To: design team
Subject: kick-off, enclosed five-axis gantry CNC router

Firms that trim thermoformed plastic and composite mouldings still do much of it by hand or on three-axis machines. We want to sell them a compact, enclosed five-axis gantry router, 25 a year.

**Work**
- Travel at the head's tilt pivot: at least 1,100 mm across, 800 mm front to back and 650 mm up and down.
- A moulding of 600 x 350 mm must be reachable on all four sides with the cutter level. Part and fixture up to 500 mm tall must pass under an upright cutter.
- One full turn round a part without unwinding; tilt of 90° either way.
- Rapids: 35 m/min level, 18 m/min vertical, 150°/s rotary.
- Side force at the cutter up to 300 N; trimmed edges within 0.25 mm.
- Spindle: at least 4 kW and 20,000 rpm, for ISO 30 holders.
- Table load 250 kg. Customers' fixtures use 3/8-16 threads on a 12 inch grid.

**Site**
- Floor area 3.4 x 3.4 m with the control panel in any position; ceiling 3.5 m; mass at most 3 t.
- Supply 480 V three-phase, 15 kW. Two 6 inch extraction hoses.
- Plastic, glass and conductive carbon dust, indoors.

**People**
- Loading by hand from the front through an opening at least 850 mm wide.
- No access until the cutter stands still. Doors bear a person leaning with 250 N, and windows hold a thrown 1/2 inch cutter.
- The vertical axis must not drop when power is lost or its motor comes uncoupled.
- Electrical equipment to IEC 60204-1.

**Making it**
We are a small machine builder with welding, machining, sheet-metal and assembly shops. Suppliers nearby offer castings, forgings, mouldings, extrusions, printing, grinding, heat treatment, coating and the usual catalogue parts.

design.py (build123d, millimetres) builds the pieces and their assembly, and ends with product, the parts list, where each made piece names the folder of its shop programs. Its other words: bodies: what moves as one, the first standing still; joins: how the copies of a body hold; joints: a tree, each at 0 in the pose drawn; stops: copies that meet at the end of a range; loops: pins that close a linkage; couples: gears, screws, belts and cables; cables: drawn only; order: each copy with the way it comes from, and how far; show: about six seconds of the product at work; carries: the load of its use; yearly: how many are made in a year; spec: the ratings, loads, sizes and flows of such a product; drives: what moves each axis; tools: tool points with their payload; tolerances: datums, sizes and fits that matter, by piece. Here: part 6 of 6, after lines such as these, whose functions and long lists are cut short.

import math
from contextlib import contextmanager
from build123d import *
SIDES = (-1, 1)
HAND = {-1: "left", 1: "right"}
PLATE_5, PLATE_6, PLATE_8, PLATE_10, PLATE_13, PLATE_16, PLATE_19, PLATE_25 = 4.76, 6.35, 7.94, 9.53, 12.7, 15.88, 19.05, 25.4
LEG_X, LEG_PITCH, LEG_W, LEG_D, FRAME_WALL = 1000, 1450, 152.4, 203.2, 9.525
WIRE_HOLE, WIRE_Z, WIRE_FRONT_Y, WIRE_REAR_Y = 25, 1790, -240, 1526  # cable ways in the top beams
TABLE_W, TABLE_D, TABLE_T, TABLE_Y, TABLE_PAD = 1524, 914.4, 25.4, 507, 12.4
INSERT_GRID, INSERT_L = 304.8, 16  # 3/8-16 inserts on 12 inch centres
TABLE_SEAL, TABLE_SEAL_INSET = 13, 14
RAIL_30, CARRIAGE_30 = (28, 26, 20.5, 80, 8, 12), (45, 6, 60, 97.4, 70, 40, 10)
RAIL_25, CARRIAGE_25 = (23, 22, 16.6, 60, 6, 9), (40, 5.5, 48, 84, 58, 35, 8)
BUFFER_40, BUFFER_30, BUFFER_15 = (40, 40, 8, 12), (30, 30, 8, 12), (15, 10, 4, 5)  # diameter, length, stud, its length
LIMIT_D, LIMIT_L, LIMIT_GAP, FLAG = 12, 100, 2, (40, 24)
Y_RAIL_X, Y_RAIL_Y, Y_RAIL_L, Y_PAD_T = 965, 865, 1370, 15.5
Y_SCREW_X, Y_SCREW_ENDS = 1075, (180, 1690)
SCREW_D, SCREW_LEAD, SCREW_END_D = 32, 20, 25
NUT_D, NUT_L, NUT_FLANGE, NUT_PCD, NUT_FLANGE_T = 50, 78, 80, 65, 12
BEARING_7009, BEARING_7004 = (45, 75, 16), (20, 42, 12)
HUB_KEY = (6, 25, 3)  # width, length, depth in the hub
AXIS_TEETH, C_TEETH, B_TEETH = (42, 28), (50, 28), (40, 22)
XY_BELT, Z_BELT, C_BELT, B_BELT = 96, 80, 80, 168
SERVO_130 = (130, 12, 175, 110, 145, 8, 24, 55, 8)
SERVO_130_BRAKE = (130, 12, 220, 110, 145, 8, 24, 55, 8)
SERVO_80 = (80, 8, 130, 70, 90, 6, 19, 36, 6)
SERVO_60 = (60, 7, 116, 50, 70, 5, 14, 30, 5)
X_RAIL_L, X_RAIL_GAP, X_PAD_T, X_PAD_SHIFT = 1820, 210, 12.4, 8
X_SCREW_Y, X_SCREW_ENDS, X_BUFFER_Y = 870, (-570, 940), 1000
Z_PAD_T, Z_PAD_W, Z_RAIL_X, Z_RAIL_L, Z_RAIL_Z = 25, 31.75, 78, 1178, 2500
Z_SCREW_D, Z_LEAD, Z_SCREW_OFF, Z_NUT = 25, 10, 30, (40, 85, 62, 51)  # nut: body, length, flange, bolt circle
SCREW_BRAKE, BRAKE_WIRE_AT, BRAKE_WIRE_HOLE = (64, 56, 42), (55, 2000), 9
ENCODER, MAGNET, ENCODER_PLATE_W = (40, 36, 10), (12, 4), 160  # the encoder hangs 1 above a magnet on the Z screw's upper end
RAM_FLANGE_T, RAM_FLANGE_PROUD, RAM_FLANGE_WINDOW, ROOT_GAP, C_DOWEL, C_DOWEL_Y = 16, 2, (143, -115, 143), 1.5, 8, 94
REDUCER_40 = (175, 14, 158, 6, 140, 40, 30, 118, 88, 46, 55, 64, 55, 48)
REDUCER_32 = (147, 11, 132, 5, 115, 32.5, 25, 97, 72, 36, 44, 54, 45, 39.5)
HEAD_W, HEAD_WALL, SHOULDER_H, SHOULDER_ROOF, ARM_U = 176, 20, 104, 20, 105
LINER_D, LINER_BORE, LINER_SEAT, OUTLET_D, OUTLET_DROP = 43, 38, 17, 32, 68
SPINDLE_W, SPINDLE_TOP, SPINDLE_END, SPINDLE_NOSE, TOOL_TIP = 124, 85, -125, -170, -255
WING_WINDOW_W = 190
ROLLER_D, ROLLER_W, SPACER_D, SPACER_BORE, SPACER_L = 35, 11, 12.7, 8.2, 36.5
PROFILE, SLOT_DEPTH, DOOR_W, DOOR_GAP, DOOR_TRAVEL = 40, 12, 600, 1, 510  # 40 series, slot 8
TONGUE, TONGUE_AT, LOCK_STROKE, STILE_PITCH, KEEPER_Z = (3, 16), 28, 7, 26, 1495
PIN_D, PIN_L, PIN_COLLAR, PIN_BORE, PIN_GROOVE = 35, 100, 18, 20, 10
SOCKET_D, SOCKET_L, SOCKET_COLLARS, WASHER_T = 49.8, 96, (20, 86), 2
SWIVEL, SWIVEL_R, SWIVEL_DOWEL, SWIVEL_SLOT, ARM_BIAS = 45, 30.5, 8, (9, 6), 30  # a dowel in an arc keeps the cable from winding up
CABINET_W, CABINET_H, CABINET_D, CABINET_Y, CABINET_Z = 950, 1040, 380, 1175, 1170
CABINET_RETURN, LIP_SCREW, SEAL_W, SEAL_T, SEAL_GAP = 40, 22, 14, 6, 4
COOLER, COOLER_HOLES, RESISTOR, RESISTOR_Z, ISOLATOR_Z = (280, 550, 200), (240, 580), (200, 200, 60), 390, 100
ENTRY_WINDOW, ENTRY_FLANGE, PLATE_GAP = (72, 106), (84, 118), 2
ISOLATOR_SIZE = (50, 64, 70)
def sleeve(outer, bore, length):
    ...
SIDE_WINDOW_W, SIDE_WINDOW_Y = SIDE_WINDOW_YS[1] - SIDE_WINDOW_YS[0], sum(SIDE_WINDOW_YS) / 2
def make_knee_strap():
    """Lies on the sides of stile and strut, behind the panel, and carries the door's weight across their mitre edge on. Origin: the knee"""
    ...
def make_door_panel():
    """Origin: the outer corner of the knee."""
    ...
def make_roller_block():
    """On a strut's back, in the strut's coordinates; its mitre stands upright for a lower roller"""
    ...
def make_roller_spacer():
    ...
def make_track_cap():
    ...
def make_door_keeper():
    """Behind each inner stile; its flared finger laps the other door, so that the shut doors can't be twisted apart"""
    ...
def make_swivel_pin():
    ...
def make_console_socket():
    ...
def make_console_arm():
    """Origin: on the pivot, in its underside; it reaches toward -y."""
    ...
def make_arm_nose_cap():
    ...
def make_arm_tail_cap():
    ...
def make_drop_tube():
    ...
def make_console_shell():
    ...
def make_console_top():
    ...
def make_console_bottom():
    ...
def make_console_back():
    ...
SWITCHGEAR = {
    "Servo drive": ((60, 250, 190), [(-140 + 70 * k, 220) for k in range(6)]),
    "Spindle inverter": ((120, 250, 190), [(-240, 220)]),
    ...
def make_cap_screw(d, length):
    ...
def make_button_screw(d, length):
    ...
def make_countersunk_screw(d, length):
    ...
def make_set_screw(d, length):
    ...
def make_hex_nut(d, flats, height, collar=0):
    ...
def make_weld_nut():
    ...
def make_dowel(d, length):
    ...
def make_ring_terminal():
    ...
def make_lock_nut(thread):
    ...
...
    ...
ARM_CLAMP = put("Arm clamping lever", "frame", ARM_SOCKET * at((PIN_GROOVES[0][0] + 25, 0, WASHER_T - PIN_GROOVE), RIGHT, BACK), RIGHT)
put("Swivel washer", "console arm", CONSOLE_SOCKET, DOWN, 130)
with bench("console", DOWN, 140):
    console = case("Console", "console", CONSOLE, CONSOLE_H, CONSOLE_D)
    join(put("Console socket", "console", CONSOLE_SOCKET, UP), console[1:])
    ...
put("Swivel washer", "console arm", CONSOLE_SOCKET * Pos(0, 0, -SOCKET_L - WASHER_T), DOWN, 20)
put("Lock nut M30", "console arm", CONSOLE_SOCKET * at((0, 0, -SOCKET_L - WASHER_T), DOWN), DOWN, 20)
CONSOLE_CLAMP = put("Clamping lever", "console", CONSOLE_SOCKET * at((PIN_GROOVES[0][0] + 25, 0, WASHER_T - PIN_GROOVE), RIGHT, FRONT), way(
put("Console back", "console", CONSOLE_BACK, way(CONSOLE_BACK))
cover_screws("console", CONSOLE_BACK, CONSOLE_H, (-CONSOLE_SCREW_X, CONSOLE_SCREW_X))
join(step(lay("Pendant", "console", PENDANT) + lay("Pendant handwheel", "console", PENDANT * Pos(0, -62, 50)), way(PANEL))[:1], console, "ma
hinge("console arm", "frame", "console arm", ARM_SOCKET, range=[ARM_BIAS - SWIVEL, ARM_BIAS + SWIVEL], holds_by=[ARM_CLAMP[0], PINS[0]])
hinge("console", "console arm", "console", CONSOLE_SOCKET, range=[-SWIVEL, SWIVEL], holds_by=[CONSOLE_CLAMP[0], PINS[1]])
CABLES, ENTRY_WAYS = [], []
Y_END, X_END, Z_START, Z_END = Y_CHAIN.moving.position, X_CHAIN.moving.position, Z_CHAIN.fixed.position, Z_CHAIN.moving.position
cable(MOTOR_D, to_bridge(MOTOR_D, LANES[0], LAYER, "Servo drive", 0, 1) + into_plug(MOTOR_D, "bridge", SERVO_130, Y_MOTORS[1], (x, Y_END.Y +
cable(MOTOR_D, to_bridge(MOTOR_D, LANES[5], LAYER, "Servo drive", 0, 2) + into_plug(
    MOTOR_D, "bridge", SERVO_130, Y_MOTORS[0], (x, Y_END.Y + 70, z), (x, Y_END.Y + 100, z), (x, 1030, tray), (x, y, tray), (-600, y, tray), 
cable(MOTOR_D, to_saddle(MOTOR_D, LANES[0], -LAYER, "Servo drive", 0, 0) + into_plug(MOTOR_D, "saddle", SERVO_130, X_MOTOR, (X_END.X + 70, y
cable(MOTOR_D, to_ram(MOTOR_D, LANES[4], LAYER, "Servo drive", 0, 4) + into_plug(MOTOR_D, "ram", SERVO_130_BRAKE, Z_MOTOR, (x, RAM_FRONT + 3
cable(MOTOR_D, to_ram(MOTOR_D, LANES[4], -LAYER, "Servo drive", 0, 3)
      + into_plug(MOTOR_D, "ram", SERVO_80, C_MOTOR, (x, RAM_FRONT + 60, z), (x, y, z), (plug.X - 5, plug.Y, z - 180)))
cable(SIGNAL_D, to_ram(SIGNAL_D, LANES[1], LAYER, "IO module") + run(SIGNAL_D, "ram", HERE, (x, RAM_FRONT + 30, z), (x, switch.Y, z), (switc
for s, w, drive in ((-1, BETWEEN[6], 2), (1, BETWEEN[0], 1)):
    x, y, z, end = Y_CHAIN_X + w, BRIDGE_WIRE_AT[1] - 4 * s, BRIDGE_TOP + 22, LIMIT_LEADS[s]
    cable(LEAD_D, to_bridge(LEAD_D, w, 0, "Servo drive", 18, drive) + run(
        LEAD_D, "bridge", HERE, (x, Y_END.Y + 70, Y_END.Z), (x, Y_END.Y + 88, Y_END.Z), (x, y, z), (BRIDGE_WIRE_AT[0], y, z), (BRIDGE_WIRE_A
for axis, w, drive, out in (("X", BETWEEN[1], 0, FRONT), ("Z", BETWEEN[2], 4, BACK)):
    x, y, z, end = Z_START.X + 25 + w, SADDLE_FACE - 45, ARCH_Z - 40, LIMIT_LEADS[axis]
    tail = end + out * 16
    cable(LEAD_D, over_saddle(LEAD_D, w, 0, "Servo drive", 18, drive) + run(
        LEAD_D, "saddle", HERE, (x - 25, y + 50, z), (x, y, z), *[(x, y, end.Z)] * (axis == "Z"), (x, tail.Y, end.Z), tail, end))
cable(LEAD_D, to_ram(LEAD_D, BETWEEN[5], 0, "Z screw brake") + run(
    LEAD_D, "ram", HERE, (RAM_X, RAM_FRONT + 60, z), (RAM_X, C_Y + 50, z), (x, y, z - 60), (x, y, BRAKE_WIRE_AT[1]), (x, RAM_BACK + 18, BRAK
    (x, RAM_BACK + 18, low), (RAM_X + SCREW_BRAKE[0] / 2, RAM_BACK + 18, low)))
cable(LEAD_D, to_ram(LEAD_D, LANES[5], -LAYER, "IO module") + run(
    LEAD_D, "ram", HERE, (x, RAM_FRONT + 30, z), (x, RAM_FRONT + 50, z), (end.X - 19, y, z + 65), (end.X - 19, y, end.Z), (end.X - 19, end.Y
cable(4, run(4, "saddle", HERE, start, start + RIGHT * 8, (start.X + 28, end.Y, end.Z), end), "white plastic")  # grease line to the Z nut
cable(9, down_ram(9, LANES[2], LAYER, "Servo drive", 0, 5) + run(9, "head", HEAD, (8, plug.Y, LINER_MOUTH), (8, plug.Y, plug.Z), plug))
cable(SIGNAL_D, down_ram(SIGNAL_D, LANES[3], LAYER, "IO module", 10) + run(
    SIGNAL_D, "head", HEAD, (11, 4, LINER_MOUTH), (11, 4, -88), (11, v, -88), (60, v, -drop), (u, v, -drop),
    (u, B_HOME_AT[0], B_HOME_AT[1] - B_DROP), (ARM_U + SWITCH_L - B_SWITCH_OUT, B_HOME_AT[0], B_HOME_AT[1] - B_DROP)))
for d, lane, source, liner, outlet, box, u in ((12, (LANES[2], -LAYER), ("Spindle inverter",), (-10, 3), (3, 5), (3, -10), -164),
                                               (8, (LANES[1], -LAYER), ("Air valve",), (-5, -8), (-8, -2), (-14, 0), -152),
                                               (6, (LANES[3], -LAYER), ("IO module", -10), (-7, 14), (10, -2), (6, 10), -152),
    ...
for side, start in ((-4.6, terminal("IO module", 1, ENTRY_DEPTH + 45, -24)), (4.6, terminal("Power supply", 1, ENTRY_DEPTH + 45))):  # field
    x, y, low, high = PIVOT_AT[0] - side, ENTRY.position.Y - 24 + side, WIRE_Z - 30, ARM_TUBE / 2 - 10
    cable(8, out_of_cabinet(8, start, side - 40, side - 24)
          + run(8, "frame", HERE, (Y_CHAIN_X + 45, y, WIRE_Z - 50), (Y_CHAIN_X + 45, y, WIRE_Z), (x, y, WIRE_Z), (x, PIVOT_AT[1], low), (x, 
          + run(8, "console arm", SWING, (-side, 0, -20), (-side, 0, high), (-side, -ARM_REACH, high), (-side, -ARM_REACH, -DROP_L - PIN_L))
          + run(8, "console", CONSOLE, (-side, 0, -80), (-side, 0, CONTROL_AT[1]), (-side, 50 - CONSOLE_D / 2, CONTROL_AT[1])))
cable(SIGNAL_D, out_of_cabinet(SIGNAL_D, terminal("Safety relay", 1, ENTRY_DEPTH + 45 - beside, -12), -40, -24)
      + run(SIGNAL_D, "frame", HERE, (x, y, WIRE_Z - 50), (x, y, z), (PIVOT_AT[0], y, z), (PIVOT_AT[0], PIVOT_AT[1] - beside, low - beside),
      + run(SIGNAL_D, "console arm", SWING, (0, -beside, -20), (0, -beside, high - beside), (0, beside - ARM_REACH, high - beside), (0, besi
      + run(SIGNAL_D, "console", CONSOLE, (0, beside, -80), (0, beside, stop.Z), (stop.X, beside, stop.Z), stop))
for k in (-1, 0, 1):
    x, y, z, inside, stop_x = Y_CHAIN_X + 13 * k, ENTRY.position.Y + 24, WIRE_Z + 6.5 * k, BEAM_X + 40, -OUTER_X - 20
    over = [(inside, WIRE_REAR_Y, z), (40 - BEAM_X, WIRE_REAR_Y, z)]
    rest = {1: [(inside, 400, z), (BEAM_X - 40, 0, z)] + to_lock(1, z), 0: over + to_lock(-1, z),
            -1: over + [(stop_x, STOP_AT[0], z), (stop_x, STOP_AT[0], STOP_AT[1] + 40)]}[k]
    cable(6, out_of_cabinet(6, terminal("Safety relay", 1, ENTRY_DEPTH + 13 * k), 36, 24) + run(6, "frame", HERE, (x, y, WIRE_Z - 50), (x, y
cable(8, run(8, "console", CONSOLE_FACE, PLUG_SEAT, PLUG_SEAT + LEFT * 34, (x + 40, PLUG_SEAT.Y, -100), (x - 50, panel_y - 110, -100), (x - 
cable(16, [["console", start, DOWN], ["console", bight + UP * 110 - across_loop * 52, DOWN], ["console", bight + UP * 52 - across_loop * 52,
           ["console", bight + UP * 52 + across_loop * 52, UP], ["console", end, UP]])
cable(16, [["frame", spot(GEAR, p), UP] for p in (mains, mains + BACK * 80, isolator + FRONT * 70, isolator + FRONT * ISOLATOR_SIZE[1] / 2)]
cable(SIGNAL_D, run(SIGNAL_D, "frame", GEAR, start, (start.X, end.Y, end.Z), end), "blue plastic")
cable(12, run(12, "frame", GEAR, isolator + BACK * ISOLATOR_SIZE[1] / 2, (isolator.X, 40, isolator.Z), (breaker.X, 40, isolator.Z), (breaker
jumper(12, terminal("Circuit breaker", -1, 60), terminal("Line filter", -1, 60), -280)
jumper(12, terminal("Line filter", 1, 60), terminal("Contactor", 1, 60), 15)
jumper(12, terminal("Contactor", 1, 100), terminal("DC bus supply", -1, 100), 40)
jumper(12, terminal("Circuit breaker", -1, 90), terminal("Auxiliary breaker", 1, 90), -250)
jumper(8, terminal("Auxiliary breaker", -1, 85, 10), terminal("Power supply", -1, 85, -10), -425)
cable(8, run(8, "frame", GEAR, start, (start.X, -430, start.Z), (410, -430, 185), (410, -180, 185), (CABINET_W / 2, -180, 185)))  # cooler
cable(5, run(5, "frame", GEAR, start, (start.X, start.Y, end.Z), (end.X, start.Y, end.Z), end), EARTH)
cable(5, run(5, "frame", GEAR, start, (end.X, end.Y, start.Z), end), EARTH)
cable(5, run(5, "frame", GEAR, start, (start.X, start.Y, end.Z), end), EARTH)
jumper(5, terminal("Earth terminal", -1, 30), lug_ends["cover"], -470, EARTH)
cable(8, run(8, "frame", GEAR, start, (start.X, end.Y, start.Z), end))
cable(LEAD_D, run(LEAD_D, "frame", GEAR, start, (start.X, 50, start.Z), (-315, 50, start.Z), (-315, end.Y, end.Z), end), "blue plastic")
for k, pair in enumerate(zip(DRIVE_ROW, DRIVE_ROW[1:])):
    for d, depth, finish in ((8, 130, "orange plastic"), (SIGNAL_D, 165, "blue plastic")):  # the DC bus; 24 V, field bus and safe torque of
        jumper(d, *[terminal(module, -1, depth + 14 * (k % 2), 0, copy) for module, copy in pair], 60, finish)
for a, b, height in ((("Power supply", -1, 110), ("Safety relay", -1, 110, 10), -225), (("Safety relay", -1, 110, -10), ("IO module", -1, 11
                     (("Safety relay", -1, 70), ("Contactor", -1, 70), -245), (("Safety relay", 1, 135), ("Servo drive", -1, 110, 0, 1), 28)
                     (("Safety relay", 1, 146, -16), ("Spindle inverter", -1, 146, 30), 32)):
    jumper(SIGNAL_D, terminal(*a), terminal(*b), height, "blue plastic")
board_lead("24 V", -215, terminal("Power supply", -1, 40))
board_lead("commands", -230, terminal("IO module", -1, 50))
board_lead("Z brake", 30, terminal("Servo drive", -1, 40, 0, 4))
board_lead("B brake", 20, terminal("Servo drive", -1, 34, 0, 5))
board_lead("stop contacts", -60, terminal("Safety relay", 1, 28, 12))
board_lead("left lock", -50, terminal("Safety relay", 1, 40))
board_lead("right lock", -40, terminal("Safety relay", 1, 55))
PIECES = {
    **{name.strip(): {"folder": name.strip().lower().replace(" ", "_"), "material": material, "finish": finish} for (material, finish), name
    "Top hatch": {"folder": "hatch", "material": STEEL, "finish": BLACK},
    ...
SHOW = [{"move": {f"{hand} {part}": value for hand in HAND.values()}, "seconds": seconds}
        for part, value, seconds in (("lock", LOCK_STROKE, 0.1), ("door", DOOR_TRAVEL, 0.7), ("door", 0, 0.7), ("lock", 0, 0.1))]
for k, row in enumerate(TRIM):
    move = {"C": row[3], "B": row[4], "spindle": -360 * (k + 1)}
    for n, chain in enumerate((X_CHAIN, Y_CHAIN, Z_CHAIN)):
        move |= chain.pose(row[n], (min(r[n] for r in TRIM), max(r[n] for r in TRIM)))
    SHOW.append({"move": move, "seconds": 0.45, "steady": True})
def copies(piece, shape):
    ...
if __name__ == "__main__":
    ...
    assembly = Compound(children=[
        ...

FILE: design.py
        *copies("Knee strap", make_knee_strap()),  # Knee strap
        *copies("Door panel", make_door_panel()),  # Door panel
        *copies("Roller block", make_roller_block()),  # Roller block
        *copies("Roller spacer", make_roller_spacer()),  # Roller spacer
        *copies("Door keeper", make_door_keeper()),  # Door keeper
        *copies("Track cap", make_track_cap()),  # Track cap
        *copies("Console arm", make_console_arm()),  # Console arm
        *copies("Arm nose cap", make_arm_nose_cap()),  # Arm nose cap
        *copies("Arm tail cap", make_arm_tail_cap()),  # Arm tail cap
        *copies("Drop tube", make_drop_tube()),  # Drop tube
        *copies("Swivel pin", make_swivel_pin()),  # Swivel pin
        *copies("Console shell", make_console_shell()),  # Console shell
        *copies("Console top", make_console_top()),  # Console top
        *copies("Console bottom", make_console_bottom()),  # Console bottom
        *copies("Console socket", make_console_socket()),  # Console socket
        *copies("Console back", make_console_back()),  # Console back
        *copies("Jack screw", make_set_screw(24, 30)),  # Jack screw
        *copies("Beam grommet", grommet(WIRE_HOLE, 21, FRAME_WALL)),  # Beam grommet
        *copies("Table insert", sleeve(14, 9.525, INSERT_L)),  # Table insert
        *copies("Table seal", foam_frame(TABLE_W - 2 * TABLE_SEAL_INSET, TABLE_D - 2 * TABLE_SEAL_INSET, TABLE_SEAL, TABLE_SEAL)),  # Table seal
        *copies("Y rail", make_profile_rail(RAIL_30, Y_RAIL_L)),  # Y rail
        *copies("Y carriage", make_carriage(RAIL_30, CARRIAGE_30)),  # Y carriage
        *copies("Buffer 40", make_buffer(*BUFFER_40)),  # Buffer 40
        *copies("Limit switch", make_dowel(LIMIT_D, LIMIT_L)),  # Limit switch
        *copies("Limit switch nut", make_hex_nut(LIMIT_D, 17, 4)),  # Limit switch nut
        *copies("X rail", make_profile_rail(RAIL_30, X_RAIL_L)),  # X rail
        *copies("X carriage", make_carriage(RAIL_30, CARRIAGE_30)),  # X carriage
        *copies("Bearing 7009 outer ring", bearing_ring(BEARING_7009, False)),  # Bearing 7009 outer ring
        *copies("Bearing 7009 inner ring", bearing_ring(BEARING_7009, True)),  # Bearing 7009 inner ring
        *copies("Hub key", make_key(HUB_KEY[0])),  # Hub key
        *copies("Hub pulley", make_hub_pulley()),  # Hub pulley
        *copies("Lock nut M45", make_lock_nut(45)),  # Lock nut M45
        *copies("Y ball nut", ball_nut(SCREW_D, NUT_D, NUT_L, NUT_FLANGE, NUT_PCD, 8)),  # Y ball nut
        *copies("Y ball screw", make_standing_screw(Y_SCREW_ENDS[1] - Y_SCREW_ENDS[0])),  # Y ball screw
        *copies("Axis servo case", make_servo_case(SERVO_130)),  # Axis servo case

        *copies("Axis servo rotor", make_servo_rotor(SERVO_130)),  # Axis servo rotor
        *copies("Motor pulley", make_keyed_pulley(AXIS_TEETH[1], 25, 24, 8)),  # Motor pulley
        *copies("Axis belt", make_belt(AXIS_TEETH, XY_BELT, 25)),  # Axis belt
        *copies("Washer M8", sleeve(16, 8.4, 1.6)),  # Washer M8
        *copies("Wide washer M5", sleeve(15, 5.3, 1)),  # Wide washer M5
        *copies("Lock nut M25", make_lock_nut(25)),  # Lock nut M25
        *copies("Z rail", make_profile_rail(RAIL_25, Z_RAIL_L)),  # Z rail
        *copies("Z carriage", make_carriage(RAIL_25, CARRIAGE_25)),  # Z carriage
        *copies("Z ball screw", make_z_ball_screw()),  # Z ball screw
        *copies("Z ball nut", ball_nut(Z_SCREW_D, *Z_NUT, 6, nipple=False)),  # Z ball nut
        *copies("Buffer 30", make_buffer(*BUFFER_30)),  # Buffer 30
        *copies("Screw brake case", make_screw_brake_case()),  # Screw brake case
        *copies("Screw brake rotor", make_screw_brake_rotor()),  # Screw brake rotor
        *copies("Screw encoder", make_screw_encoder()),  # Screw encoder
        *copies("Encoder magnet", make_dowel(*MAGNET)),  # Encoder magnet
        *copies("Ram grommet", grommet(BRAKE_WIRE_HOLE, 5, PLATE_10)),  # Ram grommet
        *copies("Grease block", make_grease_block()),  # Grease block
        *copies("Bearing 7004 outer ring", bearing_ring(BEARING_7004, False)),  # Bearing 7004 outer ring
        *copies("Bearing 7004 inner ring", bearing_ring(BEARING_7004, True)),  # Bearing 7004 inner ring
        *copies("Lock nut M20", make_lock_nut(20)),  # Lock nut M20
        *copies("Bearing 6004 outer ring", bearing_ring(BEARING_7004, False)),  # Bearing 6004 outer ring
        *copies("Bearing 6004 inner ring", bearing_ring(BEARING_7004, True)),  # Bearing 6004 inner ring
        *copies("X ball nut", ball_nut(SCREW_D, NUT_D, NUT_L, NUT_FLANGE, NUT_PCD, 8)),  # X ball nut
        *copies("X ball screw", make_standing_screw(X_SCREW_ENDS[1] - X_SCREW_ENDS[0])),  # X ball screw
        *copies("Z screw key", make_key(5)),  # Z screw key
        *copies("Z screw pulley", make_keyed_pulley(AXIS_TEETH[0], 25, 17, 5)),  # Z screw pulley
        *copies("Z servo case", make_servo_case(SERVO_130_BRAKE)),  # Z servo case
        *copies("Z servo rotor", make_servo_rotor(SERVO_130_BRAKE)),  # Z servo rotor
        *copies("Z belt", make_belt(AXIS_TEETH, Z_BELT, 25)),  # Z belt
        *copies("Hole plug", make_hole_plug()),  # Hole plug
        *copies("C reducer housing", make_reducer_housing(REDUCER_40)),  # C reducer housing
        *copies("C reducer output", make_reducer_output(REDUCER_40)),  # C reducer output
        *copies("C reducer input", make_reducer_input(REDUCER_40)),  # C reducer input
        *copies("C input pulley", make_input_pulley(C_TEETH[0], 15, REDUCER_40)),  # C input pulley
        *copies("Home switch", make_dowel(8, SWITCH_L)),  # Home switch
        *copies("Switch nut", make_hex_nut(8, 13, 4)),  # Switch nut
        *copies("C servo case", make_servo_case(SERVO_80)),  # C servo case
        *copies("C servo rotor", make_servo_rotor(SERVO_80)),  # C servo rotor
        *copies("C motor pulley", make_keyed_pulley(C_TEETH[1], 15, 19, 6)),  # C motor pulley
        *copies("C belt", make_belt(C_TEETH, C_BELT, 15)),  # C belt
        *copies("C flag pin", make_dowel(10, 35)),  # C flag pin
        *copies("Outlet grommet", grommet(OUTLET_D, 27, HEAD_WALL + 2.2, 14)),  # Outlet grommet
        *copies("Arm dowel", make_dowel(6, 20)),  # Arm dowel
        *copies("Spindle dowel", make_dowel(6, 20)),  # Spindle dowel
        *copies("C plate dowel", make_dowel(C_DOWEL, 24)),  # C plate dowel
        *copies("B reducer housing", make_reducer_housing(REDUCER_32)),  # B reducer housing
        *copies("B reducer output", make_reducer_output(REDUCER_32)),  # B reducer output
        *copies("B reducer input", make_reducer_input(REDUCER_32)),  # B reducer input
        *copies("B input pulley", make_input_pulley(B_TEETH[0], 9, REDUCER_32)),  # B input pulley
        *copies("B servo case", make_servo_case(SERVO_60)),  # B servo case
        *copies("B servo rotor", make_servo_rotor(SERVO_60)),  # B servo rotor
        *copies("B motor pulley", make_keyed_pulley(B_TEETH[1], 9, 14, 5)),  # B motor pulley
        *copies("B belt", make_belt(B_TEETH, B_BELT, 9)),  # B belt
        *copies("B stop pin", make_dowel(12, 35)),  # B stop pin
        *copies("Buffer 15", make_buffer(*BUFFER_15)),  # Buffer 15
        *copies("Spindle case", make_spindle_case()),  # Spindle case
        *copies("Spindle shaft", make_spindle_shaft()),  # Spindle shaft
        *copies("Spindle hood", make_spindle_hood()),  # Spindle hood
        *copies("Drawbar gripper", make_drawbar_gripper()),  # Drawbar gripper
        *copies("Tool holder", make_tool_holder()),  # Tool holder
        *copies("Collet", make_collet()),  # Collet
        *copies("Collet nut", make_collet_nut()),  # Collet nut
        *copies("Cutter", make_cutter()),  # Cutter
        *copies("Chain fixed end", chain_end(-1)),  # Chain fixed end
        *copies("Nut M6", make_hex_nut(6, 10, 5.2, 1.8)),  # Nut M6
        *copies("Chain moving end", chain_end(1)),  # Chain moving end
        *copies("Chain link", make_chain_link()),  # Chain link
        *copies("Ring terminal", make_ring_terminal()),  # Ring terminal
        *copies("Serrated washer", sleeve(11, 6.4, STAR_T)),  # Serrated washer
        *copies("Weld nut", make_weld_nut()),  # Weld nut
        *copies("Hinge foot", make_hinge_foot()),  # Hinge foot
        *copies("Hinge leaf", make_hinge_leaf()),  # Hinge leaf
        *copies("Cover spacer", sleeve(16, 5.5, SEAL_GAP)),  # Cover spacer
        *copies("Cabinet gasket", foam_frame(CABINET_W - 2 * (CABINET_RETURN - SEAL_W - 2), CABINET_H - 2 * LIP_SCREW + SEAL_W, SEAL_W, SEAL_T)),  # Cabinet gasket
        *copies("Washer M10", sleeve(20, 10.5, PLATE_GAP)),  # Washer M10
        *copies("Nut M10", make_hex_nut(10, 16, 8.4)),  # Nut M10
        *copies("Entry grommet", make_entry_grommet()),  # Entry grommet
        *copies("Cable entry", make_cable_entry()),  # Cable entry
        *copies("Supply gland", make_supply_gland()),  # Supply gland
        *copies("Gland nut", make_hex_nut(25, 32, 6)),  # Gland nut
        *copies("Cabinet cooler", make_cooler()),  # Cabinet cooler
        *copies("Nut M5", make_hex_nut(5, 8, 4.7)),  # Nut M5
        *copies("Braking resistor", make_module(RESISTOR)),  # Braking resistor
        *copies("Isolator", switch_body(*ISOLATOR_SIZE)),  # Isolator
        *copies("Isolator knob", make_isolator_knob()),  # Isolator knob
        *copies("Servo drive", make_module(SWITCHGEAR["Servo drive"][0])),  # Servo drive
        *copies("Spindle inverter", make_module(SWITCHGEAR["Spindle inverter"][0])),  # Spindle inverter
        *copies("DC bus supply", make_module(SWITCHGEAR["DC bus supply"][0])),  # DC bus supply
        *copies("Circuit breaker", make_module(SWITCHGEAR["Circuit breaker"][0])),  # Circuit breaker
        *copies("Auxiliary breaker", make_module(SWITCHGEAR["Auxiliary breaker"][0])),  # Auxiliary breaker
        *copies("Earth terminal", make_module(SWITCHGEAR["Earth terminal"][0])),  # Earth terminal
        *copies("Line filter", make_module(SWITCHGEAR["Line filter"][0])),  # Line filter
        *copies("Contactor", make_module(SWITCHGEAR["Contactor"][0])),  # Contactor
        *copies("Power supply", make_module(SWITCHGEAR["Power supply"][0])),  # Power supply
        *copies("Safety relay", make_module(SWITCHGEAR["Safety relay"][0])),  # Safety relay
        *copies("IO module", make_module(SWITCHGEAR["IO module"][0])),  # IO module
        *copies("Air valve", make_air_valve()),  # Air valve
        *copies("Board standoff", make_standoff()),  # Board standoff
        *copies("Side tape", make_glazing_tape(SIDE_WINDOW_W)),  # Side tape
        *copies("Wing tape", make_glazing_tape(WING_WINDOW_W)),  # Wing tape
        *copies("Guard lock", make_guard_lock()),  # Guard lock
        *copies("Lock bolt", make_lock_bolt()),  # Lock bolt
        *copies("Lock tongue", make_lock_tongue()),  # Lock tongue
        *copies("Stop box base", stop_box(0, 28, 0)),  # Stop box base
        *copies("Stop box cover", stop_box(28, 55, 6)),  # Stop box cover
        *copies("Stop box knob", make_stop_knob()),  # Stop box knob
        *copies("Glazing gasket", make_glazing_gasket()),  # Glazing gasket
        *copies("Panel washer", sleeve(18, 6.4, 1.6)),  # Panel washer
        *copies("Door roller", sleeve(ROLLER_D, 8, ROLLER_W)),  # Door roller
        *copies("Door handle", make_door_handle()),  # Door handle
        *copies("Door bumper", make_door_bumper()),  # Door bumper
        *copies("Swivel washer", sleeve(49, PIN_D + 0.5, WASHER_T)),  # Swivel washer
        *copies("Swivel dowel", make_dowel(SWIVEL_DOWEL, 24)),  # Swivel dowel
        *copies("Control panel", make_control_panel()),  # Control panel
        *copies("Control screen", make_control_screen()),  # Control screen
        *copies("Control keypad", make_control_keypad()),  # Control keypad
        *copies("Control knob", make_control_knob()),  # Control knob
        *copies("Console stop contacts", switch_body(30, 40, 45)),  # Console stop contacts
        *copies("Console stop knob", make_stop_knob()),  # Console stop knob
        *copies("Pendant plug", make_pendant_plug()),  # Pendant plug
        *copies("Lock nut M30", make_lock_nut(30)),  # Lock nut M30
        *copies("Clamping lever", make_clamping_lever()),  # Clamping lever
        *copies("Arm clamping lever", make_clamping_lever()),  # Arm clamping lever
        *copies("Pendant", make_pendant()),  # Pendant
        *copies("Pendant handwheel", make_dowel(56, 18)),  # Pendant handwheel
        *copies("Countersunk screw M10x35", make_countersunk_screw(10, 35)),  # Countersunk screw M10x35
        *copies("Cap screw M8x25, thread lock", make_cap_screw(8, 25)),  # Cap screw M8x25, thread lock
        *copies("Cap screw M8x30", make_cap_screw(8, 30)),  # Cap screw M8x30
        *copies("Button screw M6x12, thread lock", make_button_screw(6, 12)),  # Button screw M6x12, thread lock
        *copies("Cap screw M5x16, thread lock", make_cap_screw(5, 16)),  # Cap screw M5x16, thread lock
        *copies("Cap screw M10x35", make_cap_screw(10, 35)),  # Cap screw M10x35
        *copies("Set screw M5x6, thread lock", make_set_screw(5, 6)),  # Set screw M5x6, thread lock
        *copies("Cap screw M8x80", make_cap_screw(8, 80)),  # Cap screw M8x80
        *copies("Button screw M5x12, thread lock", make_button_screw(5, 12)),  # Button screw M5x12, thread lock
        *copies("Cap screw M8x70", make_cap_screw(8, 70)),  # Cap screw M8x70
        *copies("Set screw M8x12, thread lock", make_set_screw(8, 12)),  # Set screw M8x12, thread lock
        *copies("Cap screw M6x25, thread lock", make_cap_screw(6, 25)),  # Cap screw M6x25, thread lock
        *copies("Cap screw M10x50", make_cap_screw(10, 50)),  # Cap screw M10x50
        *copies("Cap screw M6x20, thread lock", make_cap_screw(6, 20)),  # Cap screw M6x20, thread lock
        *copies("Cap screw M8x20, thread lock", make_cap_screw(8, 20)),  # Cap screw M8x20, thread lock
        *copies("Cap screw M4x12, thread lock", make_cap_screw(4, 12)),  # Cap screw M4x12, thread lock
        *copies("Cap screw M8x90", make_cap_screw(8, 90)),  # Cap screw M8x90
        *copies("Cap screw M5x20, thread lock", make_cap_screw(5, 20)),  # Cap screw M5x20, thread lock
        *copies("Cap screw M5x12, thread lock", make_cap_screw(5, 12)),  # Cap screw M5x12, thread lock
        *copies("Cap screw M5x25, thread lock", make_cap_screw(5, 25)),  # Cap screw M5x25, thread lock
        *copies("Button screw M6x16, thread lock", make_button_screw(6, 16)),  # Button screw M6x16, thread lock
        *copies("Cap screw M6x70", make_cap_screw(6, 70)),  # Cap screw M6x70
        *copies("Button screw M5x8, thread lock", make_button_screw(5, 8)),  # Button screw M5x8, thread lock
        *copies("Cap screw M6x12", make_cap_screw(6, 12)),  # Cap screw M6x12
        *copies("Button screw M5x16, thread lock", make_button_screw(5, 16)),  # Button screw M5x16, thread lock
        *copies("Cap screw M6x20", make_cap_screw(6, 20)),  # Cap screw M6x20
        *copies("Cap screw M10x20, thread lock", make_cap_screw(10, 20)),  # Cap screw M10x20, thread lock
        *copies("Button screw M5x10, thread lock", make_button_screw(5, 10)),  # Button screw M5x10, thread lock
        *copies("Cap screw M3x6, thread lock", make_cap_screw(3, 6)),  # Cap screw M3x6, thread lock
        *copies("Cap screw M5x16, nylon patch", make_cap_screw(5, 16)),  # Cap screw M5x16, nylon patch
        *copies("Cap screw M8x45", make_cap_screw(8, 45)),  # Cap screw M8x45
        *copies("Button screw M6x30", make_button_screw(6, 30)),  # Button screw M6x30
        *copies("Cap screw M6x40", make_cap_screw(6, 40)),  # Cap screw M6x40
        *copies("Cap screw M8x60", make_cap_screw(8, 60)),  # Cap screw M8x60
        *copies("Button screw M6x20", make_button_screw(6, 20)),  # Button screw M6x20
    ])

product = {
    "name": "Enclosed five-axis gantry CNC router",
    "yearly": 25,
    "pieces": PIECES,
    "bodies": BODIES,
    "joins": JOINS,
    "joints": JOINTS,
    "couples": COUPLES,
    "loops": LOOPS,
    "stops": [{"joint": "left door", "at": 0, "between": ["Door roller-3", "Door bumper-4"]}, {"joint": "left door", "at": DOOR_TRAVEL, "between": ["Door roller-2", "Door bumper-1"]},
              {"joint": "right door", "at": 0, "between": ["Door roller-6", "Door bumper-5"]}, {"joint": "right door", "at": DOOR_TRAVEL, "between": ["Door roller-5", "Door bumper-2"]},
              *[{"joint": f"{HAND[s]} lock", "at": end, "between": LOCK_UNITS[s]} for s in SIDES for end in (0, LOCK_STROKE)],
              *[{"joint": "console arm", "at": ARM_BIAS + s * SWIVEL, "between": ["Swivel dowel-1", "Arm socket-1"]} for s in SIDES],
              *[{"joint": "console", "at": s * SWIVEL, "between": ["Swivel dowel-2", "Console socket-1"]} for s in SIDES]],
    "drives": [
        *[{"joint": "Y", "by": motor, "rated": 2400, "peak": 4800, "speed": 667} for motor in Y_MOTORS],
        {"joint": "X", "by": X_MOTOR, "rated": 2400, "peak": 4800, "speed": 667},
        {"joint": "Z", "by": Z_MOTOR, "rated": 4800, "peak": 9600, "speed": 333, "brake": True},
        {"joint": "C", "by": C_MOTOR, "rated": 200, "peak": 300, "speed": 170},
        {"joint": "B", "by": B_SERVO, "rated": 140, "peak": 240, "speed": 170, "brake": True},
        {"joint": "spindle", "by": SPINDLE_UNIT[:2], "rated": 3.6, "peak": 4.3, "speed": 144000},
    ],

    "tools": [{"on": "Cutter-1", "at": spot(SPINDLE, 0, 0, TOOL_TIP), "payload_kg": 2}],
    "carries": [{"on": ["Table-1"], "newtons": 3000}],
    # 480 V three-phase, 32 A: gland, isolator, breaker, line filter, contactor, DC bus supply; a 6 A breaker behind the first feeds the cooler and the 24 V supply.
    # Earth: terminal and mounting plate, with a wire each to case, frame and cover; motors and spindle by a core of their cables. The console has 24 V only.
    # 650 V DC, 23 A, from the bus supply: six servo drives (6 A, 18 A peak) and the spindle inverter (13 A), each behind its own fuse, and the braking resistor by the chopper.
    # The resistor's thermal switch lies in the contactor's coil circuit, so a stuck chopper drops the mains.
    # 24 V, 20 A, from the power supply: control panel, spindle fan, brake board (2.4 A), and the safety relay with the I/O module, air valve and drives' logic.
    # X, Y right, Y left, C, Z, B: servo drives 1 to 6, each by one hybrid cable with power, encoder and, for Z and B, the brake from the brake board.
    # The brake on the Z screw has its own lead and channel, so that the control can test either Z brake alone.
    # The Z screw's encoder: counter inputs of the I/O module. The control sets that brake when screw and motor disagree.
    # Limit switches of X, Z and each side of Y: a lead to that axis's drive, which brakes at peak current. Their flags are the datums too, by which the bridge is squared.
    # Spindle: inverter and power cable; its encoder and thermistor: feedback cable to the inverter; its fan: a 24 V lead of its own.
    # Drawbar sensors and both home switches: I/O module. Tool release: the air valve outside the cabinet, and its hose.
    # Both stop buttons and both guard locks: each by its own lead, in two channels, to the safety relay. A stop is of category 1 (IEC 60204-1):
    # the instant contacts make the drives brake, 0.11 s from full speed; the delayed ones then drop the contactor, the drives' torque and the brakes' supply.
    # That supply leaves the board at "stop contacts" and returns through two of them in series, so no command or failed transistor can hold a brake off.
    # Lock solenoids: brake board, through the contacts of the relay's standstill monitor, which reads the spindle's phases at the inverter.
    "cables": CABLES,
    "order": STEPS[0],
    "show": SHOW,
    "tolerances": {"together": [["C plate", "Ram flange"]]},
    "spec": {"grams": 2400000, "volts": 480, "watts": 15000},
}
